We keep getting asked by robotics labs and visitor centres for a full-size walking humanoid they can actually afford to own, and I want us to build one. Two legs, two arms, a waist and a head that turns. Their motion software expects 30 driven axes: six in each leg, seven in each arm, three in the waist, one in the neck. It works indoors on dry, level floors. It has to stand on one leg while carrying, and lift 5 kg in each hand out to arm's length, with at least 550 mm from shoulder to fingertip. The hands don't have to grasp, only steady and carry things, and they should be soft, because people will shake them.

Keep it under 1.55 m tall so it doesn't loom over seated visitors, and aim for 34 kg with the battery in, which two people can lift. It should walk for an hour on a charge and run on 48 V, like the rest of our kit. There must be a stop button on the body that leaves every motor dead, and letting go of the button must not start anything. For trials and storage it hangs from our gantry on two shackles with 10 mm pins.

We plan 2,000 a year. I want the build cost under €15,000 each, assembled, and that matters more to me than clever looks. Customers are far away, so a technician with hand tools should be able to swap the drive of any joint, and a burnt-out motor controller shouldn't need a soldering iron. How you make it and who supplies what is up to you.

The designer's answer:

**One leg and ten kilograms**

The hard case is standing on one leg with both hands loaded. My weight estimate keeps landing near 39 kg, not 34, so I size for 49 kg with the loads: 481 N on one foot. The hip axes lie 165 mm from the middle. To bring a foot under the body, the 600 mm from hip to ankle must lean asin(165/600) = 16°, so hip roll and ankle roll each get 18° that way. The hip then carries 481 N × 0.165 m = 79 N m for as long as the robot stands there.

The arm is 210 mm from shoulder to elbow, 126 to the wrist roll drive's output face, 103 to the wrist and 192 to the fingertips: 631 mm. A load in the palm sits 524 mm out, which is 26 N m, or about 33 with the arm's own weight. A longer arm would only raise that.

**Twenty-five drives from four diameters**

I could buy a finished actuator for each joint, but the cost target speaks against 25 of them. Instead I make one cartridge design, 56 mm long, in diameters of 120, 106, 78.5 and 59 mm. Each has a turned 6061 case, a bought frameless motor and planetary set, a crossed-roller output bearing and its own driver board. It slides into a bored seat and is held by radial screws, so it can be tested on the bench and swapped whole. Only the four small wrist drives and the neck's are bought complete, at 5 N m rated; a 5 kg load asks 4.3 of the wrist.

One gear stage isn't enough everywhere. The 120 mm size at 9:1 gives 40 N m, half of what hip roll needs. The 106 mm motor gives 2.37 N m; through two stages, 37.9:1 in all, at 95% each it gives 81. The other joints compare like this, though shoulders and knee have under a tenth to spare on estimated weights, which weighed parts must confirm:

- Shoulder pitch and roll: 36 N m rated each, against about 33.
- Knee: a two-legged loaded squat with the shin leaned 35° puts 240 N at 154 mm, so 37 N m against 40.
- Hip pitch: both loads at full reach, with the arms, ask roughly 33 N m a side against 40.
- Hip yaw and waist yaw carry no steady load upright; they have 20 and 12 N m.
- Elbow and arm yaw: 17 N m against 15.6 rated and 50 peak. The next size is 78.5 mm across instead of 59, and heavier, on an arm that the shoulder must lift. I keep the small one for now, which allows only short lifts; holding stays open.

In one-leg stance the leaning shin puts the foot 80 mm to the side of the knee, which twists that joint with 38 N m. Knee, hip roll, ankle roll and shoulder roll sit in forks, so a strap can carry a second bearing 52 mm from the first, and the pair takes that twist as about 730 N each. Hip pitch has no such fork: its output bearing alone takes 481 N × 0.089 m = 43 N m, which is to be tested.

**Where two axes cross**

Ankle pitch and roll should cross at one point, low down. If the pitch drive sat beside the roll drive, it would reach 88 mm from the foot's middle, past a sole that ends at 63. So the roll drive fills the crossing and the pitch drive sits 110 mm up the shin, working through a 42 mm crank and a link that form a parallelogram. A loaded toe-off asks 481 N × 0.134 m = 64 N m; at 26° toe-down the link stands 41° off square, so it pulls 64/(0.042 × cos 41°) = 2.0 kN. Its pins are therefore 12 mm steel with collars in bored seats, so the screws only pull. The wrist uses the same layout, smaller.

The waist has the same problem. A direct drive on each tilt axis would need the 78.5 mm size twice. Two 59 mm drives lying end to end, with 48 mm cranks and 85 mm links to the torso, share every load: together for pitch, against each other for roll. Near upright that gives 35 N m in pitch and 27 in roll.

**Making it for the money**

The limbs are hollow, curved and full of bores. Milled from solid, most of each block becomes chips. Die casting would need 27 different dies for 2,000 to 4,000 shots a year each. I choose investment casting in A356, whose wax tools are far simpler, heat treated to T6 and machined only at the seats, with 1.5 mm of stock in the bores. Cranks and links are flat, so they are laser-cut 7075 with reamed holes. The torso is two laser-cut 4 mm plates, 116 mm apart, with cast saddle, shoulder mounts and neck screwed between them; a cast box would be one more large casting. The head, torso and pelvis shells are no part of the frame and are moulded ABS, 2 mm thick, drawn fore and aft with 1° of draft. The hands are firm self-skinning foam, bonded on a cast tang, with no moving fingers.

**Leads, power and the stop**

In each limb, four-core leads chain 48 V and CAN from drive to drive, with a plug and a loop at each joint. Clips or gripping grommets keep the pull off the plugs in waist and legs, and from shoulder roll to elbow. The pack holds 550 Wh and slides in from the back. Six fused branches leave a power board.

The stop button breaks the loop that keeps two contactors closed. They are in series, since welded contacts would defeat a single one. Nothing bridges the pair, so the drive rail goes dead, and a latch keeps it off until the computer sets it again. The latch also watches the lead between the two. If that is live before they close, or rises with the rail as it is charged, one of them has stuck and the latch refuses to set. The computer is fed ahead of the contactors and stays awake. I fit no brakes, which would add weight at every joint. The price is that the robot sinks when stopped. That could drop 39 kg on whoever pressed it, so each contactor has its own timer, which opens it 2 s after the press, even if the button is let go meanwhile. I allow 0.6 s of that to set a raised foot down and 1 s to crouch, to be proved in gantry trials. When the rail dies, each driver board shorts its motor's phases, which slows a fall but can't prevent one in mid-step.

**Putting it together, taking it apart**

The pelvis takes its yaw drive first and the waist is built on that; then come the hip drives and the legs. Most links are bolted to the output before them, some through their own empty barrel, and then receive their own drive. Legs and arms are finished on the bench from the hip yoke and upper arm outward. The torso frame goes on before the arms; head and shells come last. A driver board plugs onto the motor and sensor leads and comes out after two screws and a cap, once the drive's back is free. Pivot pins have a thread for a puller. A strap's bearing slides onto the drive's cap, where a notched ring nut holds it; the tubular spanner for that nut comes with the robot.

**Check against the brief**

- 30 axes: met; 12 in the legs, 14 in the arms, 3 in the waist, 1 in the neck.
- Height under 1.55 m: met, 1,375 mm.
- Reach of 550 mm: met, 631 mm.
- 34 kg: missed. I estimate 39 kg, about 21 of it in the 25 cartridges. I know no cheap way to save 5 kg; will 39 do, at 19.5 for each of two people?
- One leg, loaded: to be tested. With the leg straight and the loads held close, hip roll needs 79 N m of its rated 81, which is no real margin, and the yoke clears the pelvis cover by only about 1 mm at 18°. Before release, hip roll needs a higher rating or less mass to carry, and the cover's end more room. With both loads at full reach, hip pitch on one leg needs about 66 of its rated 40, so that is for short moments only. Holding that pose, if the buyer wants it, needs a second gear stage there that the model lacks.
- 5 kg in each hand: met on paper for short lifts, missed for holding. Elbow and arm yaw run at 17 N m of 15.6. Waist pitch with both loads straight ahead needs about 66 of 35 (81 at a full bow), and waist roll with both far to one side about 67 of 27; their peaks are 111 and 86. When a winding's thermistor reads 20 K short of its maker's limit, the controller lowers the loads, or a raised foot; whether that leaves time enough is to be tested. Whether holding is worth heavier 78.5 mm drives at elbow, arm yaw and waist is for the buyer to say, and the model doesn't have them. Those six would add at least 1.5 kg, which takes hip roll on one leg to 82 N m, past its rated 81.
- Walking: to be tested. Ankle pitch exceeds its rated 44 N m at each toe-off, with 64 loaded and 51 empty, under its peak of 96. Ankle roll holds the load only 32 mm off its axis continuously (15.6 N m / 481 N).
- One hour: to be tested. At an estimated 4 A a leg plus 1 A for control, 11.6 Ah lasts about 1.3 hours, but that counts nothing for arms and waist.
- 48 V: met.
- Stop: met by the circuit, but only 2 s after the press; the buyer has yet to agree to that delay and the sinking named above. A fall in mid-step, or when a hot brake resistor cuts the rail at once, stays an open hazard: a barrier or tether for walking has to be settled before release. If one contactor welds shut, the other still cuts the rail, and the latch won't set again until the stuck one is replaced.
- Gantry: not met yet. Two 12 mm eyes beside the neck take the 10 mm pins, at about 3 MPa, but only about 9 mm is left between eye and neck for a shackle's inner leg, and about 1 mm at the neck's flared foot, 10 mm below the pin. The eyes have to stand higher or farther out first. The slings must pass beside the head, so they pull at a slant.
- Soft hands: not shown yet. At least about 10 mm of foam covers the tang, but its hardness has to be specified; its wear is to be tested.
- Drive swap with hand tools: met on paper. At the eight strapped joints the second bearing slides off the drive's cap once its ring nut is undone. Bonded there, it would need warmth and a puller, and would lock in the six drives of hip pitch, hip yaw and shoulder pitch too, since the screws of the link on their output are reached only with a strapped drive out. The nut frees all 14; wear of that seat is to be tested. The other 11 cartridges and the five servos need only screws undone, though at waist yaw and wrist roll the joint beyond leaves room for no more than a short angled key; to be tried on the first robot.
- Controller without solder: met, since the boards only plug in, and the five servos are swapped whole. But at those eight joints the strap has to come off first, and where a link closes round the drive's back, as at hip yaw, the drive has to come out.
- €15,000: not costed. The castings, the shared cartridge, the flat plates and the plain hands serve it. It has to be costed before any wax tool is ordered.
- 2,000 a year: not shown. That is 80,000 castings and 50,000 cartridges, for which suppliers' capacity must be checked.

There are no hard stops and no force sensors in the feet; the controller must keep every range and keep the limbs off each other. A fault in it could tear leads or trap a hand, so hard stops have to be added where leads can tear, and guards where a hand can be trapped.

The stop's delay and the rule for hot windings also hold up the release until their trials are done.

design.py (build123d, millimetres) builds the pieces and their assembly, and ends with product, the parts list, where each made piece names the folder of its shop programs. Part 1 of 5:

FILE: design.py
"""Full-size humanoid robot with 30 driven axes: six in each leg, seven in each arm, three in the waist and one in the neck.

The robot faces -y and its left side is +x. Links are drawn for the left side, each about the joint that carries it.
"""
import functools
import math
from bisect import bisect
from collections import defaultdict, namedtuple
from itertools import accumulate

from build123d import *


# ---------------------------------------------------------------- skeleton
ANKLE_Z, SHIN, THIGH, HIP_DROP = 75, 290, 160, 150
HIP_Z = ANKLE_Z + SHIN + THIGH + HIP_DROP
PELVIS_HALF, HIP_STUB, PELVIS_TOP, PELVIS_NECK = 97, 68, 80, 118
HIP_X = PELVIS_HALF + HIP_STUB
KNEE_BACK, ELBOW_AHEAD = 15, 19  # offsets that let knee and elbow fold
WAIST_BARREL, WAIST_RISE = 40, 101
WAIST_Z = HIP_Z + PELVIS_TOP + WAIST_RISE
SHOULDER_X, SHOULDER_RISE, SHOULDER_TILT, SHOULDER_STUB, BOSS_FACE = 257, 214, 12, 159, 114
DRUM_D, DRUM_END, DRUM_STEP, STEP_D, RIB_D = 84, 50, 104, 68, 62  # the shoulder drum; its ends count from the roll axis
ARM_SPREAD, WRIST_TURN = 7, 55
HAND_TURN = 90  # the thumb lies on the side of the adapter's ear, so the last axis bends the palm
UPPER_ARM, ELBOW_DROP, FOREARM, WRIST_BARREL, WRIST_DROP, HAND_FACE = 140, 70, 126, 30, 103, 56
NECK_RISE, NECK_HEIGHT, HEAD_RISE = 260, 76, 85
HEAD_WIDTH, HEAD_HEIGHT, HEAD_DEPTH = 158, 196, 164
ANKLE_LINK, ANKLE_CRANK, ANKLE_BIAS, ANKLE_LUG = 110, 42, 15, 12
ANKLE_HUB, ANKLE_BLEND = 19, 4  # the radius of the block's lugs round the pivot, and of their fillets on its barrel
WRIST_LINK, WRIST_CRANK = WRIST_DROP - WRIST_BARREL, 26
WAIST_HALF = 68  # leaves 8 mm between the two drives' plugs, to draw them
# At rest each waist link stands square on its crank, which dips a little, and leans inward. At full roll and pitch together the cranks
# stand 46 degrees from level, 33 short of dead centre, and no ball tilts more than 30 of its 34 degrees
WAIST_LINK, WAIST_CRANK, WAIST_DIP, WAIST_LEAN = 85, 48, 5, 15
# Each axis's range, from a straight, hanging limb with the thumb ahead; plus is forward, outward or toe up.
RANGES = {"neck yaw": (-21, 21), "waist yaw": (-196, 135), "waist roll": (-28, 28), "waist pitch": (-18, 18),
          "hip pitch": (-146, 146), "hip roll": (-18, 166), "hip yaw": (-96, 196), "knee": (0, 155), "ankle pitch": (-26, 72), "ankle roll": (-18, 18),
          "shoulder pitch": (-116, 180), "shoulder roll": (-20, 170), "arm yaw": (-146, 146), "elbow": (0, 142),
          "wrist roll": (-146, 146), "wrist pitch": (-32, 32), "wrist yaw": (-90, 41)}

# ---------------------------------------------------------------- drive cartridges
# A cartridge lies along z, with its output face at z = 0 and its body below.
Stage = namedtuple("Stage", "module sun ring planets", defaults=[3])
Drive = namedtuple("Drive", "name gears d rotor_d core bore stages ring_d rotor_wall bolts bolt circle pin pin_circle side_screw rated peak rpm")
A = Drive("A", "A", 120, 112.5, 10, 60, (Stage(0.7, 12, 96),), 74, 4.0, 6, 5, 40, 6, 38, 4, 40, 120, 200)
B = Drive("B", "B", 106, 98.5, 10, 50, (Stage(0.6, 12, 96),), 63, 3.0, 6, 4, 34, 5, 32, 4, 20, 60, 195)
C = Drive("C", "C", 78.5, 71, 10, 40, (Stage(0.4, 12, 108),), 48, 2.5, 6, 4, 30, 5, 24, 4, 12, 36, 260)
# The smallest motor is rated at 0.35 N m, about 10 A/mm2: its winding then loses 6 W, and runs some 25 K above its link.
D = Drive("D", "D2", 59, 53.5, 14, 25, (Stage(0.4, 12, 72), Stage(0.4, 18, 72)), 33, 2.0, 3, 4, 17, 4, 17, 3, 11, 40, 90)  # 35:1; wrist roll is asked 4 N m
# The same motors and cases with a second gear stage; each stage passes on 95% of the torque, and the driver holds the peak to what the teeth bear.
# Both stages of a set share one pitch circle in the ring. What each joint is asked is with 5 kg in each hand.
B2 = B._replace(gears="B2", stages=(Stage(0.6, 30, 84), Stage(0.6, 24, 84)), rated=36, peak=108, rpm=103)
B3 = B._replace(gears="B3", stages=(Stage(0.6, 12, 90), Stage(0.6, 26, 90, 4)), rated=81, peak=150, rpm=46)  # 37.9:1; hip roll on one leg, 79
C2 = C._replace(gears="C2", stages=(Stage(0.4, 12, 102), Stage(0.6, 22, 68, 5)), rated=44, peak=96, rpm=67)  # 38.9:1; ankle pitch at toe-off, 64
C3 = C._replace(gears="C3", stages=(Stage(0.4, 18, 96), Stage(0.4, 24, 96)), rated=36, peak=60, rpm=82)  # 31.7:1; shoulder roll, 31
D3 = D._replace(gears="D3", stages=(Stage(0.3, 12, 96), Stage(0.4, 16, 72, 4)), rated=15.6, peak=50, rpm=64)  # 49.5:1; elbow, 17; a waist crank, 19
MOTOR_PEAK = {"A": 14.1, "B": 7.1, "C": 3.8, "D": 2.1}  # N m; rated is a third of it, and a sixth in size D
SERVO = Drive("E", "E", 40, 0, 0, 16, (), 0, 0, 3, 3, 13, 2.5, 13, 3, 5, 14, 30)  # bought whole, 120:1; the payload asks 4.3 N m of a wrist
SUN_HEX, SUN_SHAFT, SUN_COLLAR, SUN_FLOAT, STAGE_Z = 6, 3.5, 9, 0.5, 25.5
LENGTH, CASE_FRONT, CASE_BACK, SIDE_SCREW_Z = 56, 2, 44, 10
SERVO_LENGTH = 40
RACE_FRONT, RACE_BACK, RACE_SECTION, FLANGE_POCKET = 4, 12, 8, 6.5
RACE_NIP, NOSE_BACK = 0.2, 11.7  # the parts that clamp the output bearing stay this far apart; its rings are up to 0.12 under their width
CARRIER_FRONT_T, CARRIER_BACK_T, CARRIER_BOSS, PLANET_FRONT, PLANET_PLAY = 2, 1.6, 3, 14.5, 0.2
RING_FLANGE, RING_BACK, RING_PIN, RING_SCREW_LENGTH, RING_SCREW_WELL = 3, 32, 4, 10, 6
RING_SCREW_ANGLES, RING_PIN_ANGLES, SENSOR_ANGLE = (22.5, 112.5, 202.5, 292.5), (67.5, 157.5, 337.5), 247.5
STATOR_BACK, COIL_END, BELL_FRONT, BELL_BACK, BELL_SPIGOT = 33.5, 1.5, 35.2, 37.2, 1
SHIELD_LIP, SHIELD_FRONT, SHIELD_WEB, SHIELD_RIM, SHIELD_BACK, MAGNET_Z = 37.7, 39, 41, 41.5, 45, 42.5
SHIELD_POCKET = 20, 1.3
RETAINER_GROOVE = 0.5, 19.6  # width and diameter, for a light single-turn retaining ring in a 19 mm bore
RETAINER_T, RETAINER_WALL, RETAINER_GAP = 0.45, 1.15, 3
BOARD_Z, BOARD_D, BOARD_T = 47.5, 50, 1.6
CAP_D, CAP_PILOT, CAP_TOP, CAP_SEAT, CAP_SCREWS, PLUG_D, PLUG_TOP = 55, 50.5, 2.5, 5, [(-20, 0), (20, 0)], 21, 64
BOARD_RING, BOARD_RING_ROOM = (47, 1.5), 1.2  # O-ring, ISO 3601
BRIDGE_Y, BRIDGE_SIZE = -11.2, (34, 6, 1)  # the row of six transistors
LEAD_END, LEAD_WAY, LEAD_T, LEAD_DEPTH, CHANNEL_END, GROOVE_CUTTER = (0, -19), 24, 0.5, 0.8, -14, 12
SENSOR_SOCKET, SENSOR_BODY = (-10.3, 14.8), (9.4, 5.2, 2)  # latching socket for a flat lead of four ways at 0.5 pitch
POWER_PIN = 1.8
# The motor's plug, about LEAD_END: its pins, the two pegs that locate it in the end shield, and its body, whose size the socket shares.
PHASE_PINS, HEAT_PINS, PLUG_PEGS = [(x, 0) for x in (-5, 0, 5)], [(-2.5, -3), (2.5, -3)], [(-2.5, 1.5), (2.5, 1.5)]
PHASE_PIN, PHASE_SLEEVE, HEAT_PIN, PLUG_PEG, MOTOR_BODY = 2, 3, 0.6, 2, (15, 7.6, 2)
XT30_POWER, XT30_SIGNAL, XT30_BODY, BUS_ROW = (-5, 0), 5.5, (15, 5.6), 4.4  # XT30 (2+2): plus, minus and the CAN pair along its body
PILOT, DOWEL_PROUD, LEAD_IN, STOCK = 1, 4, 0.4, 1.5
DOWEL_POSITION = 0.02  # the zone of each dowel hole in a cartridge; the gear sets are ordered with their dowels ground to the same
CRANK_T, CRANK_END, LINK_T, LINK_W, GAP = 5, 7, 4, 10, 0.8
Bush = namedtuple("Bush", "bore d length flange")  # flanged wrapped bushes, ISO 3547
SMALL_BUSH, LARGE_BUSH = Bush(8, 10, 5.5, 15), Bush(12, 14, 7, 20)
BUSH_FLANGE_T, BUSH_RADIUS, BUSH_CHAMFER = 1, 1, 1.2  # each seat's chamfer clears the radius under the flange
BALL_D, BALL_LENGTH, BALL_RING, BALL_SCREW = 13, 16, 16, 5
Pivot = namedtuple("Pivot", "bush shank head shim")
SMALL_PIVOT, ANKLE_PIVOT = Pivot(SMALL_BUSH, 14, 17, 14), Pivot(LARGE_BUSH, 20, 23, 18)
PIVOT_EAR, PIVOT_SEAT, WAIST_EYE = 7.2, 7.5, 38
SHIM_T, PIVOT_PLAY = 0.5, 0.05  # each pin's shim, DIN 988, is picked from 0.3 to 0.8 to leave this play
KEEPER_Z, KEEPER_GROOVE, KEEPER_LENGTH = 4, (2.15, 0.8), 5  # a dog-point set screw stands in a groove of each pivot pin
ANKLE_EAR, WRIST_EAR, WAIST_EAR, SADDLE_EAR = 16, 12, 20, 12
PULLER, PULLER_DEPTH = 5, 7  # a thread in each pivot pin, to draw it out
ANKLE_ARCH, WRIST_ARCH, CROSS_T = (60, 30), (48, 21), 25
ANKLE_BLOCK, WRIST_BLOCK, CROSS_HALF = 37, 26, 20  # half widths between the ears of their forks
# A link runs on two steel pins. Each has a collar that a screw draws into a bored seat, so the screw is never bent or sheared.
# Toe-off puts 2050 N on an ankle's pin: 55 MPa of bending in it, and 24 MPa on its seat, which the screw holds shut with 45
Linkage = namedtuple("Linkage", "name size throw length bush collar screw screw_lengths crank_t link_t")
ANKLE_LINKAGE = Linkage("Ankle", C, ANKLE_CRANK, ANKLE_LINK, LARGE_BUSH, 18, 6, (18, 20), 7, 6)
WRIST_LINKAGE = Linkage("Wrist", SERVO, WRIST_CRANK, WRIST_LINK, SMALL_BUSH, 12, 4, (14, 18), CRANK_T, LINK_T)
COLLAR_SEAT, COLLAR_PROUD, LINK_PLAY, EYE_WALL = 2, 0.5, 0.5, 2.5
WASHER = {4: (12, 1), 6: (18, 1.6)}  # ISO 7093
NOSE_BEARING, ROTOR_BEARING, IDLER_BEARING = (3, 7, 3), (10, 19, 5), (25, 37, 7)  # 683, 6800, 6805
NOSE_BALL = 1.2
IDLER_NUT = 31.5, 28, 2  # outside, foot and thickness of the ring nut, M25x1, that holds an idler bearing on its cap
PITCH = {3: 0.5, 4: 0.7, 5: 0.8, 6: 1.0}
CLEARANCE = {3: 3.4, 4: 4.5, 5: 5.5, 6: 6.6}
CAP_HEAD = {3: 5.5, 4: 7, 5: 8.5}
GRIP = {3: 3.5, 4: 4.5, 5: 6.5}  # metal under the head of an output screw, whose tip so stays clear of the planets
SIDE_THREAD = {3: 6.7, 4: 8.2}  # depth of the threads round a case
SUNK = 0.1  # countersunk heads lie this far under the surface
X, Y, Z = Vector(1, 0, 0), Vector(0, 1, 0), Vector(0, 0, 1)


def frame(origin, out, up=None):
    """A place whose z points along out and whose y points along up."""
    up = up or (Y if abs(out.Z) > 0.9 else Z)
    return Plane(origin, x_dir=up.cross(out), z_dir=out).location


def polar(radius, angle):
    return radius * math.cos(math.radians(angle)), radius * math.sin(math.radians(angle))


# Where each cartridge sits in the link that holds it: size, output face, outside of the barrel, angles of its screws, idler or none.
Seat = namedtuple("Seat", "size at outer screws idler", defaults=[False])
MID = LENGTH / 2
CORNERS = (45, 135, 225, 315)
HIP_PITCH = Seat(A, frame((PELVIS_HALF, 0, 0), X), 126, (45, 90, 135, 225, 270, 315))
HIP_ROLL = Seat(B3, frame((0, -MID, 0), -Y), 113, (45, 90, 270, 315), True)
HIP_YAW = Seat(B, frame((0, 0, -HIP_DROP), -Z, X), 112, CORNERS)
KNEE = Seat(A, frame((-MID, KNEE_BACK, -THIGH), -X), 126, (0, 135, 180, 225, 315), True)
ANKLE_PITCH = Seat(C2, frame((ANKLE_LINKAGE.crank_t - ANKLE_BLOCK, -KNEE_BACK, ANKLE_LINK - SHIN), -X) * Rot(0, 0, 22.5), 85, (0, 135, 180, 315))
ANKLE_ROLL = Seat(D3, frame((0, -MID, 0), -Y), 64, CORNERS, True)
WAIST_YAW = Seat(C, frame((0, 0, PELVIS_TOP), Z), 86, CORNERS)
WAIST_TILT = Seat(D3, frame((WAIST_HALF, 0, WAIST_BARREL), X), 66, CORNERS)
SHOULDER_PITCH = Seat(B2, Rot(0, 0, 90), 112, CORNERS)
SHOULDER_ROLL = Seat(C3, frame((0, -MID, 0), -Y), 86, (45, 90, 270, 315), True)
ARM_YAW = Seat(D3, frame((0, 0, -UPPER_ARM), -Z, X), 71, CORNERS)
ELBOW = Seat(D3, frame((MID, -ELBOW_AHEAD, -ELBOW_DROP), X), 67, (0, 135, 225))
WRIST_ROLL = Seat(D, frame((0, ELBOW_AHEAD, -FOREARM), -Z), 71, CORNERS)
WRIST_PITCH = Seat(SERVO, frame((CRANK_T - WRIST_BLOCK, 0, -WRIST_BARREL), -X), 48, (0, 180))
WRIST_YAW = Seat(SERVO, frame((0, -22, 0), -Y, X), 45, (0, 180))
NECK_YAW = Seat(SERVO, Pos(0, 0, NECK_HEIGHT - CRANK_T), 50, (0, 180))

# Where each link meets the output that carries it.
HIP_BRACKET_FACE = frame((-HIP_STUB, 0, 0), X, Y)
FRONT_EAR_FACE = frame((0, -MID, 0), -Y)
TOP_FACE = frame((0, 0, 0), -Z)
SHIN_FACE = frame((-MID, 0, 0), -X)
SHOULDER_FACE = frame((-SHOULDER_STUB, 0, 0), X, Y)
FOREARM_FACE = frame((MID, 0, 0), X)
ADAPTER_FACE = frame(WRIST_YAW.at.position, -Y)
ANKLE_AT = Pos(0, -KNEE_BACK, -SHIN)

# Straps close a fork over an idler bearing: place on the link, radius at the hub, length, radius at the foot and of its spot face.
Strap = namedtuple("Strap", "at hub length foot recess")
STRAP_T, STRAP_SCREW = 8.5, 8
HIP_STRAP = Strap(frame((0, MID + 1, 0), Y), 26, 66, 16, 19)
KNEE_STRAP = Strap(Rot(-9, 0, 0) * frame((MID + 1, 0, 0), X), 42, 74, 15, 25)
SHOULDER_STRAP = Strap(frame((0, MID + 1, 0), Y), 26, 54, 15, 20)
HEEL_STRAP = Strap(frame((0, MID + 1, 0), Y), 26, 44, 15, 17)

# In waist and legs, and from shoulder roll to elbow, each lead is held on both sides of its joint, by a P-clip or a gripping grommet.
# A clip: lead, place of the screw with the loop toward y, and how many leads lie in it side by side
Clip = namedtuple("Clip", "d at leads", defaults=[1])
CLIP_WALL, CLIP_TAB, CLIP_REACH, CLIP_THREAD = 1.3, 2.5, 8, 6.5
HIP_CLIP, SHOULDER_CLIP = Clip(6, frame((-46, MID + 10, 0), Y, X), 2), Clip(5, frame((-38.5, MID + 11, 0), Y, X), 2)
THIGH_CLIP, KNEE_CLIP = (Clip(6, frame((MID + 10, y, z), X, Y)) for y, z in ((-3, -110), (-35, -154)))
SHIN_CLIP = Clip(6, frame((30, -23, -138), X, Y))
ANKLE_CLIP = Clip(6, Pos(30, *polar(ANKLE_CRANK, ANKLE_BIAS)) * frame((0, ANKLE_LUG, 0), Y, X))  # on the lug that the link leaves free
SADDLE_CLIPS = [Clip(d, frame((69, y, 43), X, -Y)) for d, y in ((6, -20), (4, 8))]
FEEDER_CLIP, TILT_CLIP, YAW_CLIP = WAIST_CLIPS = (Clip(6, frame((-11, -43, 20), -Y, X), 2), Clip(4, frame((-10, 40, 73), Y, X), 2),
                                                  Clip(4, frame((-8, 44, 12), Y, X)))
CAP_CLIP = BUS_ROW + CLIP_REACH  # a driver cap has a thread at each corner of its plugs, for a clip beside an end or a flank
CAP_THREADS = [(x, y) for x in (-CAP_CLIP, CAP_CLIP) for y in (-CAP_CLIP, CAP_CLIP)]


def cap_clip(d, seat, corner, toward):
    return Clip(d, seat.at * frame((corner[0] * CAP_CLIP, corner[1] * CAP_CLIP, -LENGTH), -Z, toward))


HIP_CAP_CLIPS = cap_clip(6, HIP_PITCH, (1, 1), -Y), cap_clip(6, HIP_PITCH, (-1, -1), X)
ELBOW_CAP_CLIPS = cap_clip(5, ELBOW, (1, 1), -X), cap_clip(4, ELBOW, (-1, -1), Y)
ANKLE_CAP_CLIP, YAW_CAP_CLIP = cap_clip(6, ANKLE_PITCH, (-1, -1), Y), cap_clip(4, WAIST_YAW, (1, 1), -X)

# ---------------------------------------------------------------- skins: rows of (z, x0, x1, y0, y1, fullness)
WALL, SEAM = 2, 0.3
DRAFT, PIN_DRAFT, SHUT_DRAFT = 1, 0.6, 3  # of moulded walls, of bosses and their holes, and where steel shuts on steel


def row(z, half_x, half_y=None, n=2):
    return z, -half_x, half_x, -(half_y or half_x), half_y or half_x, n


TORSO_ROWS = [row(0, 87, 74, 3), row(22, 94, 80, 3), row(57, 103, 87, 3), row(99, 115, 92, 3), row(135, 124, 94, 3),
              row(183, 119, 93, 3), row(232, 106, 86, 3), row(257, 97, 79, 2.9), row(281, 84.5, 68.5, 2.5)]
LIP_ROWS, THROAT_ROWS = [row(z, 88, 72, 2.5) for z in (277.8, 282)], [row(z, 76, 60, 2.4) for z in (270, 310)]
# The pelvis's ends are round about the hip's axis, where the yoke sweeps past with the leg rolled inward
PELVIS_END = [row(70, 71, 73, 2.9), row(86, 70, 72, 2.2), row(96, 66.5, 67.5), row(100.5, 60, 61, 2.1), row(101.5, 52, 52, 2.1)]
PELVIS_ROWS = [*((-r[0], *r[1:]) for r in PELVIS_END[::-1]), row(0, 71.5, 73.5, 2.9), *PELVIS_END]  # along x
HIP_STUB_ROWS = [row(-PILOT, 36), row(8, 37, 34, 2.1), row(22, 40, 26, 2.5), row(36, 42, 22, 3)]  # along x
HIP_YOKE_ROWS = [row(-148, 56), row(-125, 56), row(-104, 56), (-86, -44.5, 44.5, -53, 51, 2), (-70, -37, 37, -49, 40, 2.3),
                 (-55, -33, 33, -44, 36, 2.6), (-26, -26, 26, -35, 20, 2.6)]
THIGH_ROWS = [(-126, -23, 23, -38, 36, 2.6), (-96, -25, 25, -31, 27, 2.5), (-60, -25.3, 25.3, -26, 24.5, 2.2),
              row(-25, 25.5, 25, 2.1), row(-9, 27), row(-2, 32)]
SHIN_ROWS = [(-258, -40, 40, -27, -3, 5), (-240, -42, 42, -33, 2, 5), (-208, -38, 37, -36, 4, 4.5), (-180, -33, 23, -37, 6, 4),
             (-142, -32, 27, -33, 2, 4), (-108, -32, 30, -29, 0, 4), (-78, -37, 37, -31, 6, 4.5), (-50, -39, 38, -30, 12, 5)]
ELBOW_ROWS = [(-58, -22, 22, -34, 11, 3), (-38, -24.5, 24.5, -25, 17, 2.4), (-26, -25, 25, -23, 20, 2.3), row(-14, 27, 24, 2)]
FOREARM_ROWS = [row(-124, 35.5), row(-108, 35.5), row(-70, 37.5), row(-36, 39)]
WRIST_ROWS = [row(-82, 31, 10, 6), row(-56, 33, 16, 5), row(-32, 34, 21, 5), row(-14, 33, 19, 4), row(-5, 30, 18, 3.4), row(PILOT, 24, 18, 2.6)]
SOLE_ROWS = [(-75, -57, 57, -134, 74, 3.6), (-72, -61, 61, -139, 79, 3.6), (-66, -63, 63, -141, 81, 3.6), (-57, -63, 63, -141, 81, 3.6)]
FOOT_ROWS = [(-57, -63, 63, -141, 81, 3.6), (-49, -62, 62, -139, 80, 3.6), (-41, -58, 58, -126, 77, 3.5),
             (-33, -50, 50, -84, 68, 3.4), (-30, -41, 41, -56, 54, 3.6)]
FOOT_TAPER, SOLE_T, FOOT_PLATE_T = 0.08, 4.5, 3
# The hand: rows of (depth under its face, x0, x1, thickness, fullness). All lie on one surface, which curls toward the palm.
PALM_ROWS = [(0, -27, 27, 52, 2), (12, -30, 33, 47, 2.2), (26, -32, 42, 40, 2.6), (50, -32, 44.5, 31, 3.2), (74, -31, 44.5, 25, 3.8), (84, -27, 41, 15, 3.4)]
THUMB_ROWS = [(4, -22, -4, 16, 2), (16, -34, 0, 34, 2), (32, -46, -4, 40, 2), (48, -55, -18, 34, 2), (62, -61, -34, 25, 2.1), (76, -65, -41, 22, 2.2),
              (84, -64.5, -44, 18, 2.2), (89, -59, -51, 7, 2)]
FINGERS, FINGER_ROOT, FINGER_W, FINGER_T = [(-20, 134), (-2, 136), (16, 134), (33.5, 129)], 62, 20.4, 19  # x, and the depth of its tip
HAND_CURL = 0.0008  # a section lies this times its depth squared toward the palm

# ---------------------------------------------------------------- fastenings and equipment
FOOT_SCREWS = [(x, y) for x in (-40, 40) for y in (-85, 48)]
FOOT_WINDOWS = [(0, -82, 28, 70), (0, -5, 28, 34), (0, 50, 28, 26)]  # between the ribs
THIGH_HOLE, THIGH_HOLE_D, THIGH_HOLE_DEPTH = Rot(0, 0, -50) * frame((29, 0, -84), X), 5, 12
FOOT_NECK, FOOT_RIB = (48, 8.5), 4.5
HEEL_GATE = 81.4  # the face of the pad on which the foot shell's runner is cut off
TANG = 22, 5, 56  # width and thickness at its tip, and length
FORK_WAY = 24, 26.6, 8  # the room round a wrist fork's ear: thickness, width and corner radius
PELVIS_SCREWS, PELVIS_RAIL = [(x, -21) for x in (-57, -19, 19, 57)], 66
PELVIS_GATE = (0, -21)  # the pad that the casting is poured through
PELVIS_PORTS = [(-78, -46), (78, -46)]  # cable ways in the back
COLLAR_RIB, CABLE_SLOT = DRUM_STEP + 4.5, (26, 9)
DRUM_HOLES, DRUM_TAB = (62, 88), (24, 10, 16)  # along the drum; length, height and width of its cable loop
YOKE_WINDOW = 14, -87, 26, 22  # y, z, width and height
ARMPIT = [(18.5, -46), (18.5, -62.5), (37, -74)]  # the sleeve's top falls away to each side, where the shoulder drum passes
COVER_OUTLINE = [(30, 43, 15), (44, 2, 40), (44, -57, 14), (36, -73, 5)]  # corners of the shoulder cover, with their radii
COVER_DEPTH, COVER_EDGE, COVER_SCREWS, ARM_EAR_T = 20, 5, [(x, -48) for x in (-11, 11)], 9
# The torso's sizes count from the waist's cross
FRAME_HALF, PLATE_T, SADDLE_TOP = 58, 4, 48
WAIST_OUT = frame(WAIST_TILT.at.position, X, -Vector(0, *polar(1, -WAIST_DIP)))
LOW_BALL = Pos(0, 0, -WAIST_RISE) * WAIST_OUT * Pos(0, -WAIST_CRANK, -PILOT - BALL_LENGTH / 2) * Rot(0, 0, -90)
WAIST_LINK_AT = LOW_BALL * Rot(-WAIST_LEAN, 0, 0)
HIGH_BALL = WAIST_LINK_AT * Pos(0, WAIST_LINK)
LUG_FACE, LUG_INNER = HIGH_BALL * Pos(0, 0, -BALL_LENGTH / 2), 17
SHOULDER_AT = Pos(SHOULDER_X, 0, SHOULDER_RISE) * Rot(0, -SHOULDER_TILT, 0)
MOUNT_AT = SHOULDER_AT * SHOULDER_FACE
MOUNT_SCREWS = [(-30, -32), (30, -32)]
SADDLE_SCREW, NECK_SCREW = (62, SADDLE_TOP - 5), (38, NECK_RISE - 6)
WINDOW_Z, WINDOW_W, WINDOW_H = 159, 80, 90
APRON_Z, APRON_H, APRON_FACE = 135, 46, 88
APRON_SLOT, APRON_HOLE, APRON_ROW = (-6, 52, 10), (32, 9), 122  # x and size of the two openings along its foot, and their height
FLANK_CREASE, CREASE_W, SUNK_FIELD = ((88, 186), (108, 146)), 5, 0.7
WAIST_ARCH, SHOULDER_HOLE, HIP_HOLE, WAIST_HOLE = (80, 27), 64, 78, 106
CHEST_GATE, BACK_GATE, GATE_FACE = (0, 111.8), (43, 140), 93.4  # flat pads, on which the sprues are cut off
CHEST_SCREWS = [(x, z) for x in (-47, 47) for z in (67, 227)]
BACK_SCREWS = [(-47, 227), (47, 227), (-62, 160), (62, 160)]
DOOR_SCREWS, DOOR_SIZE = [(-61, 87), (61, 87)], (142, 88)
BATTERY, BATTERY_Y = (102, 132, 78), 10
BATTERY_PORT, BATTERY_NOSE = (-39, 104), (26, 8)
TOP_FOAM, END_FOAM = (92, 78, 4.5), (56, 54, 3)
CAGE_T, CAGE_HALF, CAGE_FOOT, CAGE_DEPTH = 1.5, 51.5, 69, 104
CAGE_HOLE, CAGE_ROOM = 3.8, 3
CAGE_HEIGHT = BATTERY[2] + CAGE_ROOM + CAGE_T
CAGE_SCREWS = [(x, y) for x in (-63, 63) for y in (-40, 40)]
POWER_BOARD, POWER_SCREWS, STANDOFF = (92, 100), [(x, y) for x in (-40, 40) for y in (-44, 44)], 7
POWER_Z = SADDLE_TOP + CAGE_HEIGHT + STANDOFF
BRANCH_X, BRANCH_Y = 37, {"leg": -28, "waist": 0, "arm": 28}
BRANCH_PLUGS = [(sign * BRANCH_X, y) for sign in (1, -1) for y in BRANCH_Y.values()]
INLET_PLUG, CONTROL_PLUG, CAN_PLUG, BRAKE_PLUG = (0, -42), (-23, -44), (20, 44), (24, -44)
INLET_BODY, SIGNAL_BODY, BRAKE_BODY = (16, 8), (20, 5), (10.2, 5.2)  # XT60, JST PHD with 18 ways, XT30
FUSE_SPOTS, BULK_SPOTS = [(math.copysign(15, x), y - 4) for x, y in BRANCH_PLUGS], [(0, -16), (0, 12)]
BRAKE_FUSE = (16, -19)
GUARD_HOOD, GUARD_Y, GUARD_T, LAMP_SPOT = (66, 78.4, 14), 1.7, 1.2, (-2, 36)
INLET_PITCH, INLET_HOLE = 7.2, 4.5  # XT60
BRANCH_PINS, BRAKE_PINS = [(0, y) for y in XT30_POWER], [(-2.5, 0), (2.5, 0)]
SWITCH_AT, SWITCH_HOLE, SWITCH_FACE = (-64, 140), (20, 38), 86
CHARGE_AT, CHARGE_FACE = (-96, 130), 66
ARM_PORT, ARM_PORT_D = (38, 240), 20  # it passes a lead's plug
EYE_X, EYE_T, EYE_Z, EYE_D = 36, 6, 9, 12  # the gantry's two shackles take the eyes beside the neck
STOP_AT, STOP_FACE, STOP_PANEL = (0, 232), 80, 2.5
TORSO_FLOOR, PELVIS_FLOOR, SKULL_FLOOR, FACE_FLOOR, TAPPING_HOLE, CARRIER_FOOT = 4, 3, 2.5, 11, 2.4, 46
NECK_BOLTS = [polar(20, a) for a in CORNERS]
HEAD_SCREWS, CARRIER_T, VISOR_Y = [(x, z) for x in (-56, 56) for z in (-42, 42)], 3, 58
NECK_HOLE, NAPE, NAPE_W = 53, 33, 14  # the head's leads rise behind the neck
LENSES, LENS_Z = (-41, -27, 27, 41), 68
# Bought units that stand on two screws: body, distance between the screws, place of the base.
Unit = namedtuple("Unit", "size span at")
UNIT_LUG = 2
CONTACTOR = Unit((40, 30, 21), 48, frame((0, -FRAME_HALF - PLATE_T, 94), -Y))
SECOND_CONTACTOR = CONTACTOR._replace(at=frame((44, -FRAME_HALF - PLATE_T, 109), -Y, X))  # in series with the first
MAIN_FUSE = Unit((42, 14, 14), 50, frame((0, -FRAME_HALF - PLATE_T, 58), -Y))
CONTROL_FUSE = Unit((20, 10, 10), 28, frame((0, -FRAME_HALF - PLATE_T, 72), -Y))
BATTERY_SOCKET = Unit((30, 12, 14), 38, frame((BATTERY_PORT[0], -FRAME_HALF - PLATE_T, BATTERY_PORT[1]), -Y, X))
CONVERTER = Unit((52, 26, 12), 60, frame((0, -FRAME_HALF - PLATE_T, 226), -Y))
BRAKE_RESISTOR = Unit((50, 16, 15), 58, frame((61, -FRAME_HALF - PLATE_T, 164), -Y, X))
PLATE_UNITS = {"Contactor": CONTACTOR, "Main fuse": MAIN_FUSE, "Control fuse": CONTROL_FUSE, "Battery socket": BATTERY_SOCKET, "Converter": CONVERTER,
               "Brake resistor": BRAKE_RESISTOR}
COMPUTER = Unit((86, 58, 30), 94, frame((0, 0, NECK_RISE - 12), -Z, X))
IMU = Unit((22, 22, 8), 30, frame((0, -44, SADDLE_TOP - 8), -Z))
CAMERA = Unit((92, 14, 8), 100, frame((0, -36, LENS_Z), -Y))
SPEAKER = Unit((40, 28, 12), 48, frame((0, 0, -52), Y))


# ================================================================ features
def rod(d, z0, z1, at=Location()):
    return at * Solid.make_cylinder(d / 2, abs(z1 - z0), Plane.XY.offset(min(z0, z1)))


def block(x0, x1, y0, y1, z0, z1):
    return Solid.make_box(abs(x1 - x0), abs(y1 - y0), abs(z1 - z0), Plane((min(x0, x1), min(y0, y1), min(z0, z1))))


def cut(*solids):
    add(list(solids), mode=Mode.SUBTRACT)


def blend(builder, solid, radius=3):
    """Adds a solid, with a fillet where it meets what is there."""
    add(solid)
    fillet(builder.edges(Select.NEW), radius)


def across(place):
    """The same place on the other side of the plane x = 0."""
    plane = Plane(place)
    origin, x_dir, z_dir = (Vector(-v.X, v.Y, v.Z) for v in (plane.origin, plane.x_dir, plane.z_dir))
    return Plane(origin, x_dir=-x_dir, z_dir=z_dir).location


def chamfered(corners):
    """Points (radius, z) of a turned profile from its corners (diameter, z) or (diameter, z, chamfer)."""
    spots, points = [Vector(c[0] / 2, c[1]) for c in corners], []
    for k, (corner, spot) in enumerate(zip(corners, spots)):
        beside = spots[k - 1], spots[(k + 1) % len(spots)]
        points += [spot + (other - spot).normalized() * corner[2] for other in beside] if len(corner) > 2 else [spot]
    return [(p.X, p.Y) for p in points]


def turned(corners, at=Location()):
    with BuildPart() as part:
        with BuildSketch(Plane.XZ):
            Polygon(*chamfered(corners), align=None)
        revolve(axis=Axis.Z)
    return at * part.part


def drum(d, z0, z1, low, high, at=Location()):
    """A cylinder with its lower and upper edges rounded; an edge without a radius is chamfered."""
    with BuildPart() as part:
        add(rod(d, z0, z1))
        for end, radius in ((0, low), (-1, high)):
            edge = part.edges().sort_by(Axis.Z)[end]
            if radius:
                fillet(edge, radius)
            else:
                chamfer(edge, 0.8)
    return at * part.part


def pad(width, height, radius, z0, z1, at=Location()):
    with BuildPart() as part:
        with BuildSketch(Plane.XY.offset(z0)):
            RectangleRounded(width, height, radius)
        extrude(amount=z1 - z0)
    return at * part.part


def slope(degrees):
    return math.tan(math.radians(degrees))


def cone(d, z0, z1, at=Location(), draft=PIN_DRAFT):
    """A moulded boss or hole that widens from z0 toward z1."""
    return turned([(0, z0), (d, z0), (d + 2 * abs(z1 - z0) * slope(draft), z1), (0, z1)], at)


def drafted(width, height, radius, z0, z1, at=Location(), draft=DRAFT):
    """A moulded pad or pocket that widens from z0 toward z1."""
    with BuildPart() as part:
        for z, grow in ((z0, 0), (z1, abs(z1 - z0) * slope(draft))):
            with BuildSketch(Plane.XY.offset(z)):
                RectangleRounded(width + 2 * grow, height + 2 * grow, radius + grow)
        loft(ruled=True)
    return at * part.part


def teardrop(hub, length, foot):
    """Two circles, the second one a length down y, and their tangents."""
    lean = math.degrees(math.asin((foot - hub) / length))
    (x0, y0), (x1, y1) = polar(hub, lean), polar(foot, lean)
    with BuildSketch() as sketch:
        with BuildLine():
            ThreePointArc((x0, y0), (0, hub), (-x0, y0))
            Line((-x0, y0), (-x1, y1 - length))
            ThreePointArc((-x1, y1 - length), (0, -length - foot), (x1, y1 - length))
            Line((x1, y1 - length), (x0, y0))
        make_face()
    return sketch.sketch


def ear(hub, length, foot, z0, z1, edge, at=Location()):
    """A teardrop plate with its outer edge rounded."""
    with BuildPart() as part:
        extrude(Pos(0, 0, z0) * teardrop(hub, length, foot), z1 - z0, dir=Z)
        fillet(part.edges().group_by(Axis.Z)[-1], edge)
    return at * part.part


def quarter_points(a, b, n, count):
    """Points at even steps along a quarter of a section, from the x axis to the y axis; n = 2 is an ellipse, 6 nearly square."""
    rays = [polar(1, k / 2) for k in range(181)]
    fine = [Vector(a * c, b * s) / (abs(c) ** n + s ** n) ** (1 / n) for c, s in rays]
    run = [0, *accumulate((q - p).length for p, q in zip(fine, fine[1:]))]
    marks = [(bisect(run, run[-1] * k / count) - 1, run[-1] * k / count) for k in range(count)]
    return [*(fine[i] + (fine[i + 1] - fine[i]) * ((s - run[i]) / (run[i + 1] - run[i])) for i, s in marks), fine[-1]]


def outline(z, x0, x1, y0, y1, n, taper=0.0):
    """A closed section. A taper narrows it toward +y."""
    a, b = (x1 - x0) / 2, (y1 - y0) / 2
    quarter = quarter_points(a, b, n, 7)
    half = [*quarter, *(Vector(-p.X, p.Y) for p in quarter[-2:0:-1])]
    ring = [*half[3:], *(-p for p in half), *half[:3]]
    points = [Vector(x0 + a + p.X * (1 - taper * p.Y / b), y0 + b + p.Y, z) for p in ring]
    return Wire([Edge.make_spline(points, periodic=True, parameters=list(range(len(points) + 1)))])


def half_outline(z, a, b, n, tilt):
    """The half of a section on the side of +y. Its flanks lean in from y = 0 by the draft, and its plane rises by the tilt."""
    quarter = [Vector(p.X * (1 - slope(DRAFT) * p.Y / a), p.Y, z + slope(tilt) * p.Y) for p in quarter_points(a, b, n, 7)]
    points, pace = [*quarter, *(Vector(-p.X, p.Y, p.Z) for p in quarter[-2::-1])], (quarter[1] - quarter[0]).length
    ways = [Vector(-slope(1.3 * DRAFT), way, way * slope(tilt)) * pace for way in (1, -1)]
    return Wire([Edge.make_spline(points, ways, parameters=list(range(len(points))), scale=False), Edge.make_line(points[-1], points[0])])


def even(rows, count):
    """Rows at even steps, on curves that pass through the given ones and never overshoot them."""
    steps = [math.hypot(b[0] - a[0], max(abs(v - u) for u, v in zip(a[1:5], b[1:5]))) for a, b in zip(rows, rows[1:])]
    rates = [[(v - u) / h for u, v in zip(a, b)] for a, b, h in zip(rows, rows[1:], steps)]
    slopes = [rates[0], *([2 * p * q / (p + q) if p * q > 0 else 0 for p, q in zip(a, b)] for a, b in zip(rates, rates[1:])), rates[-1]]
    for i in range(count):
        s, k = i * sum(steps) / (count - 1), 0
        while k < len(steps) - 1 and s > steps[k]:
            s, k = s - steps[k], k + 1
        t, h = s / steps[k], steps[k]
        yield [(1 + 2 * t) * (1 - t) ** 2 * a + t * (1 - t) ** 2 * h * p + t * t * (3 - 2 * t) * b + t * t * (t - 1) * h * q
               for a, b, p, q in zip(rows[k], rows[k + 1], slopes[k], slopes[k + 1])]


def skin(rows, at=Location(), taper=0.0, count=16):
    """A smooth solid through rows."""
    return at * Solid.make_loft([outline(*r, taper) for r in even(rows, count)])


def half_skin(rows, at=Location(), count=16):
    """The half of a skin that a mould draws along +y, with draft on its flanks and on both ends."""
    low, high = rows[0][0], rows[-1][0]
    return at * Solid.make_loft([half_outline(z, a, b, n, DRAFT * (low + high - 2 * z) / (high - low)) for z, _, a, _, b, n in even(rows, count)])


def inset(rows, wall, low=0.0, high=0.0):
    """The rows of the room inside a skin; low and high shift its ends."""
    shifts = [low + (high - low) * k / (len(rows) - 1) for k in range(len(rows))]
    return [(z + dz, x0 + wall, x1 - wall, y0 + wall, y1 - wall, n) for (z, x0, x1, y0, y1, n), dz in zip(rows, shifts)]


def tapped(m, depth, at, run_out=2):
    """A blind thread that runs down from at, with the tap drill's run-out in pitches."""
    core, drilled = m - PITCH[m], depth + run_out * PITCH[m]
    return turned([(0, 0.5), (m, 0.5), (m, -depth), (core, -depth), (core, -drilled), (0, -drilled - 0.3 * core)], at)


def countersunk(m, depth, at):
    """A hole for an ISO 10642 screw whose head lies at at."""
    head, hole = 2.24 * m, CLEARANCE[m]
    return turned([(0, 1), (head + 2, 1), (hole, (hole - head) / 2), (hole, -depth), (0, -depth)], at)


def bored(d, depth, at, lead_in=LEAD_IN):
    """A seat that runs down from at, with its lead-in."""
    return turned([(0, 0.2), (d + 2 * lead_in + 0.4, 0.2), (d, -lead_in), (d, -depth), (0, -depth)], at)


def ratio(s):
    return math.prod(1 + stage.ring / stage.sun for stage in s.stages)


def two_stage(s):
    return len(s.stages) == 2


def pitch_circles(stage):
    """The diameters of sun, planet and ring."""
    return [stage.module * teeth for teeth in (stage.sun, (stage.ring - stage.sun) / 2, stage.ring)]


def sun_shaft(s):
    """It must pass between the tips of the fast planets."""
    return SUN_SHAFT if pitch_circles(s.stages[0])[0] > SUN_SHAFT + 1 else NOSE_BEARING[0] - 0.005


def head_d(s):
    return s.bore + 6


def race_d(s):
    return s.bore + 2 * RACE_SECTION


def wall_back(s):
    """Where the ring gear's flange lies, just clear of the back of the case's front wall."""
    return SIDE_SCREW_Z + s.side_screw


def stator_front(s):
    return STATOR_BACK - s.core - 2 * COIL_END


def air_gap_d(s):
    return s.rotor_d - 2 * s.rotor_wall


def side_thread(s):
    return SIDE_THREAD[s.side_screw]


def side_run_out(s):
    """The two small cases are drilled short, so that a wall stays between the drill's point and the output bearing's seat."""
    return 2 if s.d > C.d else 1.5


def bolt_spots(s):
    return [polar(s.circle / 2, 360 * k / s.bolts + (30 if s.bolts == 3 else 0)) for k in range(s.bolts)]


def dowel_spots(s):
    """The carrier's dowels, which run through the output flange into the next link."""
    return [polar(s.pin_circle / 2, angle) for angle in (90, 210, 330)]


def radial(d, angle, z):
    return Rot(0, 0, angle) * frame((d / 2, 0, z), X)


def side_screws(seat):
    return [seat.at * radial(seat.outer - 2 * SUNK, angle, -SIDE_SCREW_Z) for angle in seat.screws]


def pair(seat):
    return seat, seat._replace(at=across(seat.at))


def barrel(seat, length=LENGTH, edge=5, mouth=0):
    return drum(seat.outer, -length, -CASE_FRONT, edge, mouth, seat.at)


def collar_front(seat):
    """Where the bore for an idler cap begins; the smallest barrel has no room between it and the cartridge's shoulder."""
    return -CASE_BACK if seat.size.d == D.d else CAP_SEAT - LENGTH


def cored(seat, depth=LENGTH - 2.6):
    """The cast hollow of a barrel, with stock in its bore, a clear mouth, and a way out for the driver cap or a collar round the idler cap."""
    d, mouth, small = seat.size.d - 2 * STOCK, seat.size.d + 1.6, seat.size.d == D.d
    wall = [] if small else [(d, -depth, 2.5), (CAP_D + (12 if seat.idler else 1), -depth)]
    collar = [(d if small else CAP_D + 6, collar_front(seat)), (CAP_D - 2 * STOCK, collar_front(seat)), (CAP_D - 2 * STOCK, -LENGTH), (CAP_D + 1, -LENGTH)]
    end = -LENGTH - (12 if small else 20)
    return turned([(0, 8), (mouth, 8), (mouth, -CASE_FRONT), (d, -CASE_FRONT), *wall, *collar * seat.idler, (CAP_D + 1, end), (0, end)], seat.at)


def cut_seat(seat):
    """An H7 bore with a shoulder for the cartridge, the holes of its radial screws, and in line with it the bore that bears an idler cap."""
    s = seat.size
    cut(bored(s.d, (SERVO_LENGTH if s is SERVO else CASE_BACK) - CASE_FRONT, seat.at * Pos(0, 0, -CASE_FRONT)))
    cut(*(countersunk(s.side_screw, (seat.outer - s.d) / 2 + 0.5, at) for at in side_screws(seat)))
    if seat.idler:
        cut(bored(CAP_D, LENGTH + collar_front(seat), seat.at * Pos(0, 0, collar_front(seat))))


def cut_output_face(s, at, through, counterbore=False):
    """A pilot recess for the output flange, three reamed dowel holes and the screw holes."""
    cut(rod(head_d(s), -PILOT - 0.5, 0, at))
    cut(*(rod(s.pin, -1, through, at * Pos(p)) for p in dowel_spots(s)), *(rod(CLEARANCE[s.bolt], -1, through, at * Pos(p)) for p in bolt_spots(s)))
    if counterbore:
        cut(*(rod(CAP_HEAD[s.bolt] + 1, GRIP[s.bolt], through, at * Pos(p)) for p in bolt_spots(s)))


def pivots(half, at=Location(), way=X):
    """The two outward faces of a block on its pivot axis."""
    return [at * frame(way * sign * half, way * sign) for sign in (1, -1)]


def cut_pivot_seats(faces, bush=SMALL_BUSH):
    cut(*(rod(bush.flange + 1, -BUSH_FLANGE_T, 0, at) for at in faces))
    cut(*(bored(bush.d, 12, at * Pos(0, 0, -BUSH_FLANGE_T), BUSH_CHAMFER) for at in faces))


def cut_collar_seats(linkage, faces, through):
    cut(*(bored(linkage.collar, COLLAR_SEAT, at) for at in faces))
    cut(*(rod(linkage.screw, -through, 0, at) for at in faces))


def keeper(face, radius):
    """A place on the axis of the set screw that keeps a pivot pin: behind the pin, or above one that lies fore and aft."""
    beside = Vector(along(face, X))
    way = beside * math.copysign(1, beside.Y) if beside.Y else Z
    return frame((face * Pos(0, 0, KEEPER_Z)).position + way * radius, way)


def cut_pivot_holes(faces, radius, pivot=SMALL_PIVOT):
    """The spot faces under the pins' heads set the block's end play, so the second is cut from the first, as are the block's two recesses."""
    cut(*(rod(pivot.head + 1, PIVOT_SEAT, GAP + PIVOT_EAR, at) for at in faces))
    cut(*(bored(pivot.shank, PIVOT_SEAT, at * Pos(0, 0, PIVOT_SEAT)) for at in faces))
    cut(*(rod(3, 0, radius + 1, keeper(at, 0)) for at in faces))


def strap_screws(strap):
    return [Pos(x, -strap.length) for x in (-STRAP_SCREW, STRAP_SCREW)]


def strap_recess(strap, stock=0.0, reach=80):
    return rod(2 * (strap.recess - stock), stock, reach, strap.at * Pos(0, -strap.length))


def cut_strap_seat(strap):
    cut(strap_recess(strap))
    cut(*(tapped(4, 8.2, strap.at * at) for at in strap_screws(strap)))


def clip_post(clip, height=15):
    return rod(8, -height, 0, clip.at)


def cut_clip_thread(*spots):
    cut(*(tapped(3, CLIP_THREAD, at) for at in spots))


def right_hand(left):
    with BuildPart() as part:
        add(left)
        mirror(about=Plane.YZ, mode=Mode.REPLACE)
    return part.part


def unit_screws(unit):
    return [unit.at * Pos(x * unit.span / 2, 0) for x in (-1, 1)]


def facing(side, spot, y):
    """A place at (x, z) that looks out of the front (side -1) or the back (side 1), y from the middle."""
    return frame((spot[0], side * y, spot[1]), Y * side)


# ================================================================ cartridge pieces
def case_profile(s):
    """The back is relieved, since the end shield swells it. The front wall ends short of the ring gear, which so bears on the output bearing alone."""
    d, race, wall = s.d - 0.06, race_d(s), RACE_NIP - wall_back(s)
    return [(race - 5, -CASE_FRONT, 0.3), (d, -CASE_FRONT, 0.4), (d, 10 - CASE_BACK), (d - 0.2, 9.5 - CASE_BACK), (d - 0.2, -CASE_BACK, 0.3),
            (s.d - 3.2, -CASE_BACK, 0.3), (s.d - 3.2, -SHIELD_RIM),
            (s.d - 4.2, -SHIELD_RIM), (s.d - 4.2, wall), (race - 0.01, wall, 0.3), (race - 0.01, -RACE_FRONT), (race - 5, -RACE_FRONT)]

def ring_spots(s, *angles):
    return [polar(race_d(s) / 2 + 4, angle) for angle in angles]


def ring_screw_z(s):
    return RING_SCREW_LENGTH - wall_back(s) - RING_FLANGE


def pocket_width(s):
    """Eight pockets lighten the front wall of the two large cases, and leave a spoke for each radial thread."""
    return round((s.d - race_d(s)) / 2 - 10)


def centred_arc(radius, angle, half):
    return Edge.make_three_point_arc(*(polar(radius, angle + turn) for turn in (-half, 0, half)))


def pocket_arc(s):
    return centred_arc((s.d - 4.4 - pocket_width(s)) / 2, 22.5, 11)


def groove_radius(s):
    return (s.d - 4.2) / 2 + LEAD_DEPTH


def groove_arc(s):
    """The middle line of the groove that sinks the flat leads into the case's wall, clear of the rotor."""
    return centred_arc(groove_radius(s) - GROOVE_CUTTER / 2, 270, math.degrees(math.asin(LEAD_WAY / 2 / groove_radius(s))))


def drilled_case(s):
    screws = [Pos(spot) for spot in ring_spots(s, *RING_SCREW_ANGLES, SENSOR_ANGLE)]
    with BuildPart() as part:
        add(turned(case_profile(s)))
        cut(*(tapped(s.side_screw, side_thread(s), radial(s.d, 45 * k, -SIDE_SCREW_Z), side_run_out(s)) for k in range(8)))
        cut(*(rod(RING_PIN, -wall_back(s), 0, Pos(spot)) for spot in ring_spots(s, *RING_PIN_ANGLES)))
        cut(*(rod(CLEARANCE[3], -wall_back(s), 0, at) for at in screws))
        cut(*(rod(RING_SCREW_WELL, ring_screw_z(s), 0, at) for at in screws))
    return part.part


def make_case(s):
    with BuildPart() as part:
        add(drilled_case(s))
        with BuildSketch(Plane.XY.offset(1 - stator_front(s))):
            SlotArc(groove_arc(s), GROOVE_CUTTER)
        extrude(amount=-CASE_BACK, mode=Mode.SUBTRACT)
        if s.d > C.d:
            with BuildSketch(Plane.XY.offset(-RACE_FRONT)), PolarLocations(0, 8):
                SlotArc(pocket_arc(s), pocket_width(s))
            extrude(amount=RACE_FRONT - wall_back(s), mode=Mode.SUBTRACT)
    return part.part


def flange_profile(s):
    """It ends short of the bearing's back, so that the link's screws clamp the inner ring between its shoulder and the carrier."""
    (_, nose, width), back = NOSE_BEARING, RACE_NIP - RACE_BACK
    return [(5, 0), (head_d(s) - 0.05, 0, 0.3), (head_d(s) - 0.05, -RACE_FRONT), (s.bore + 0.01, -RACE_FRONT), (s.bore + 0.01, back, 0.4),
            (nose - 0.01, back, 0.3), (nose - 0.01, width - NOSE_BACK), (5, width - NOSE_BACK)]


def make_output_flange(s):
    with BuildPart() as part:
        add(turned(flange_profile(s)))
        with Locations(*bolt_spots(s)):
            Hole(CLEARANCE[s.bolt] / 2)
        cut(*(rod(s.bolt + 2.2, -RACE_BACK, CARRIER_BOSS + 0.3 - RACE_BACK, Pos(spot)) for spot in bolt_spots(s)))
        with Locations(*dowel_spots(s)):
            Hole(s.pin / 2)
        if s.d > D.d:
            cut(rod(s.pin_circle - s.pin - 3, -FLANGE_POCKET, 0))
    return part.part


def bell_profile(s):
    spigot, journal, end = air_gap_d(s) - 0.06, ROTOR_BEARING[0] + 0.008, SHIELD_FRONT + ROTOR_BEARING[2]
    return [(SUN_HEX, -BELL_FRONT), (spigot - 3, -BELL_FRONT), (spigot - 3, BELL_SPIGOT - BELL_FRONT), (spigot, BELL_SPIGOT - BELL_FRONT, 0.3),
            (spigot, -BELL_FRONT), (s.rotor_d, -BELL_FRONT), (s.rotor_d, -BELL_BACK, 0.5), (12.5, -BELL_BACK), (12.5, -SHIELD_FRONT), (journal, -SHIELD_FRONT),
            (journal, -end, 0.3), (8.05, -end), (8.05, -MAGNET_Z), (SUN_HEX, -MAGNET_Z)]


def make_rotor_bell(s):
    with BuildPart() as part:
        add(turned(bell_profile(s)))
        with BuildSketch():
            RegularPolygon(SUN_HEX / 2, 6, major_radius=False)
            with PolarLocations(round(s.d / 3.6), 6):
                Circle(round(s.d / 10))
        extrude(amount=-LENGTH, mode=Mode.SUBTRACT)
    return part.part


def shield_profile(s):
    rim, ledge, (_, seat, width) = s.d - 3.2 + 0.09, CAP_PILOT - 0.04, ROTOR_BEARING
    return [(16, -SHIELD_FRONT - width), (seat - 0.01, -SHIELD_FRONT - width), (seat - 0.01, -SHIELD_LIP, 0.3), (23, -SHIELD_LIP), (27, -SHIELD_WEB),
            (46, -SHIELD_WEB), (53, -SHIELD_RIM), (rim, -SHIELD_RIM, 0.2), (rim, -CASE_BACK), (ledge, -CASE_BACK), (ledge, -BOARD_Z, 0.3),
            (BOARD_D - 3, -BOARD_Z), (BOARD_D - 3, -SHIELD_BACK), (16, -SHIELD_BACK)]


def shield_flat(s):
    """How far from the axis the rim is cut away for the leads."""
    return round(math.sqrt(groove_radius(s) ** 2 - (LEAD_WAY / 2) ** 2) - LEAD_DEPTH - LEAD_T, 1)


def grooved_shield(s):
    """The rotor bearing lies between a shoulder and a retaining ring."""
    width, d = RETAINER_GROOVE
    with BuildPart() as part:
        add(turned(shield_profile(s)))
        cut(rod(d, -SHIELD_FRONT, width - SHIELD_FRONT))
    return part.part


def drilled_shield(s):
    with BuildPart() as part:
        add(grooved_shield(s))
        with Locations(*CAP_SCREWS):
            Hole(1.5, LENGTH)
        with Locations(LEAD_END), Locations(*PLUG_PEGS):
            Hole(PLUG_PEG / 2, LENGTH)
        if s.d > C.d:
            d, depth = SHIELD_POCKET
            cut(*(rod(d, -SHIELD_RIM - depth, -SHIELD_RIM, Pos(polar((s.d - d) / 2 - 5, angle))) for angle in range(-54, 235, 36)))
    return part.part


def make_end_shield(s):
    """The leads pass its rim at a flat, and are then folded into a channel that runs in under cap and board."""
    with BuildPart() as part:
        add(drilled_shield(s))
        cut(pad(LEAD_WAY, s.d, GROOVE_CUTTER / 2, -BOARD_Z, LEAD_DEPTH - CASE_BACK, Pos(0, CHANNEL_END - s.d / 2)))
        cut(block(-s.d, s.d, -s.d, -shield_flat(s), -CASE_BACK, 0))
    return part.part


def cap_profile(idler):
    """The cap stands on the end shield, on a close pilot, and holds the board by an O-ring. With an idler it also fits the bore in the link's back."""
    top, (journal, _, width), outside = -BOARD_Z - BOARD_T - BOARD_RING_ROOM, IDLER_BEARING, CAP_D - 0.04
    end = -LENGTH - 1 - width - IDLER_NUT[2]  # past the bearing the spigot is threaded, M25x1, for the idler's nut
    spigot = [(28, -LENGTH), (28, -LENGTH - 1), (journal - 0.014, -LENGTH - 1), (journal - 0.014, end, 0.4)] if idler else []
    return [(PLUG_D, CAP_TOP - LENGTH), (BOARD_D - 3, CAP_TOP - LENGTH), (BOARD_D - 3, top), (CAP_PILOT, top), (CAP_PILOT, -CASE_BACK, 0.3),
            (outside, -CASE_BACK), (outside, -LENGTH, LEAD_IN if idler else 1), *spigot, (PLUG_D, spigot[-1][1] if idler else -LENGTH, 0.4)]


def make_driver_cap(idler=False):
    with BuildPart() as part:
        add(turned(cap_profile(idler)))
        cut(*(countersunk(3, 3, frame((*spot, SUNK - LENGTH), -Z)) for spot in CAP_SCREWS))
        if not idler:
            with Locations(*CAP_THREADS):
                Hole(1.5, LENGTH)
    return part.part


def make_idler_cap():
    return make_driver_cap(idler=True)


def make_idler_nut():
    """Its foot meets only the bearing's inner ring; its four notches take a tubular spanner that passes over the sockets."""
    bore, (d, foot, height) = IDLER_BEARING[0], IDLER_NUT
    with BuildPart() as part:
        add(turned([(bore, 0), (foot, 0), (foot, 0.4), (d, 0.4), (d, height), (bore, height)]))
        with PolarLocations(d / 2, 4):
            Box(3, 3, 3 * height, mode=Mode.SUBTRACT)
    return part.part


def make_driver_board():
    with BuildPart() as part:
        with BuildSketch():
            Circle(BOARD_D / 2)
            with Locations(*CAP_SCREWS):
                Circle(1.6, mode=Mode.SUBTRACT)
            with Locations(*((x, y) for x in XT30_POWER for y in (-BUS_ROW, BUS_ROW))):
                Circle(POWER_PIN / 2, mode=Mode.SUBTRACT)
            with Locations(LEAD_END), Locations(*PHASE_PINS):
                Circle(PHASE_SLEEVE / 2, mode=Mode.SUBTRACT)
        extrude(amount=BOARD_T)
    return part.part


def make_stator(s):
    """Bought: a laminated core with twelve coils."""
    inside, outside, front = s.ring_d + 0.05, air_gap_d(s) - 0.8, stator_front(s)
    with BuildPart() as part:
        add(rod(outside, COIL_END - STATOR_BACK, -front - COIL_END))
        with Locations((0, 0, -(front + STATOR_BACK) / 2)), PolarLocations((inside + outside) / 4 - 0.2, 12):
            Box((outside - inside) / 2 - 1.6, inside / 4.6, STATOR_BACK - front)
        Hole(inside / 2, LENGTH)
    return part.part


def make_ring(fitted, free, z0, z1, edge=0.3):
    """A ring that is chamfered on its fitted diameter."""
    return turned([(fitted, z0, edge), (free, z0), (free, z1), (fitted, z1, edge)])


def make_rotor(s):
    return make_ring(air_gap_d(s), s.rotor_d, -BELL_FRONT, -stator_front(s) - 1)


def make_ring_gear(s):
    """Three dowels clock its flange and take the torque; four screws from the front draw its spigot onto the bearing's outer ring."""
    teeth, race, wall, core = pitch_circles(s.stages[-1])[2] + 0.1, race_d(s), -wall_back(s), -stator_front(s) - COIL_END
    with BuildPart() as part:
        with BuildSketch(Plane.XY.offset(wall)):
            Circle(race / 2 + 1.5)
            for k in range(4):
                Rectangle(s.d, 7, rotation=SENSOR_ANGLE + 45 * k)
            Circle(race / 2 + 6.7, mode=Mode.INTERSECT)
            Circle(race / 2 - 1, mode=Mode.SUBTRACT)
            with Locations(*ring_spots(s, *RING_SCREW_ANGLES)):
                Circle(1.5, mode=Mode.SUBTRACT)
            with Locations(*ring_spots(s, SENSOR_ANGLE)):
                Circle(CLEARANCE[3] / 2, mode=Mode.SUBTRACT)
        extrude(amount=-RING_FLANGE)
        add(turned([(race - 6, -RACE_BACK), (race - 0.04, -RACE_BACK, 0.2), (race - 0.04, wall - RING_FLANGE), (s.ring_d + 1, wall - RING_FLANGE),
                    (s.ring_d + 1, core), (s.ring_d, core), (s.ring_d, -RING_BACK, 0.3), (teeth, -RING_BACK), (teeth, -PLANET_FRONT), (race - 6, -PLANET_FRONT)]))
        add([turned([(0, wall), (RING_PIN - 0.01, wall), (RING_PIN - 0.01, wall + 7, 0.5), (0, wall + 7)], Pos(spot)) for spot in ring_spots(s, *RING_PIN_ANGLES)])
    return part.part
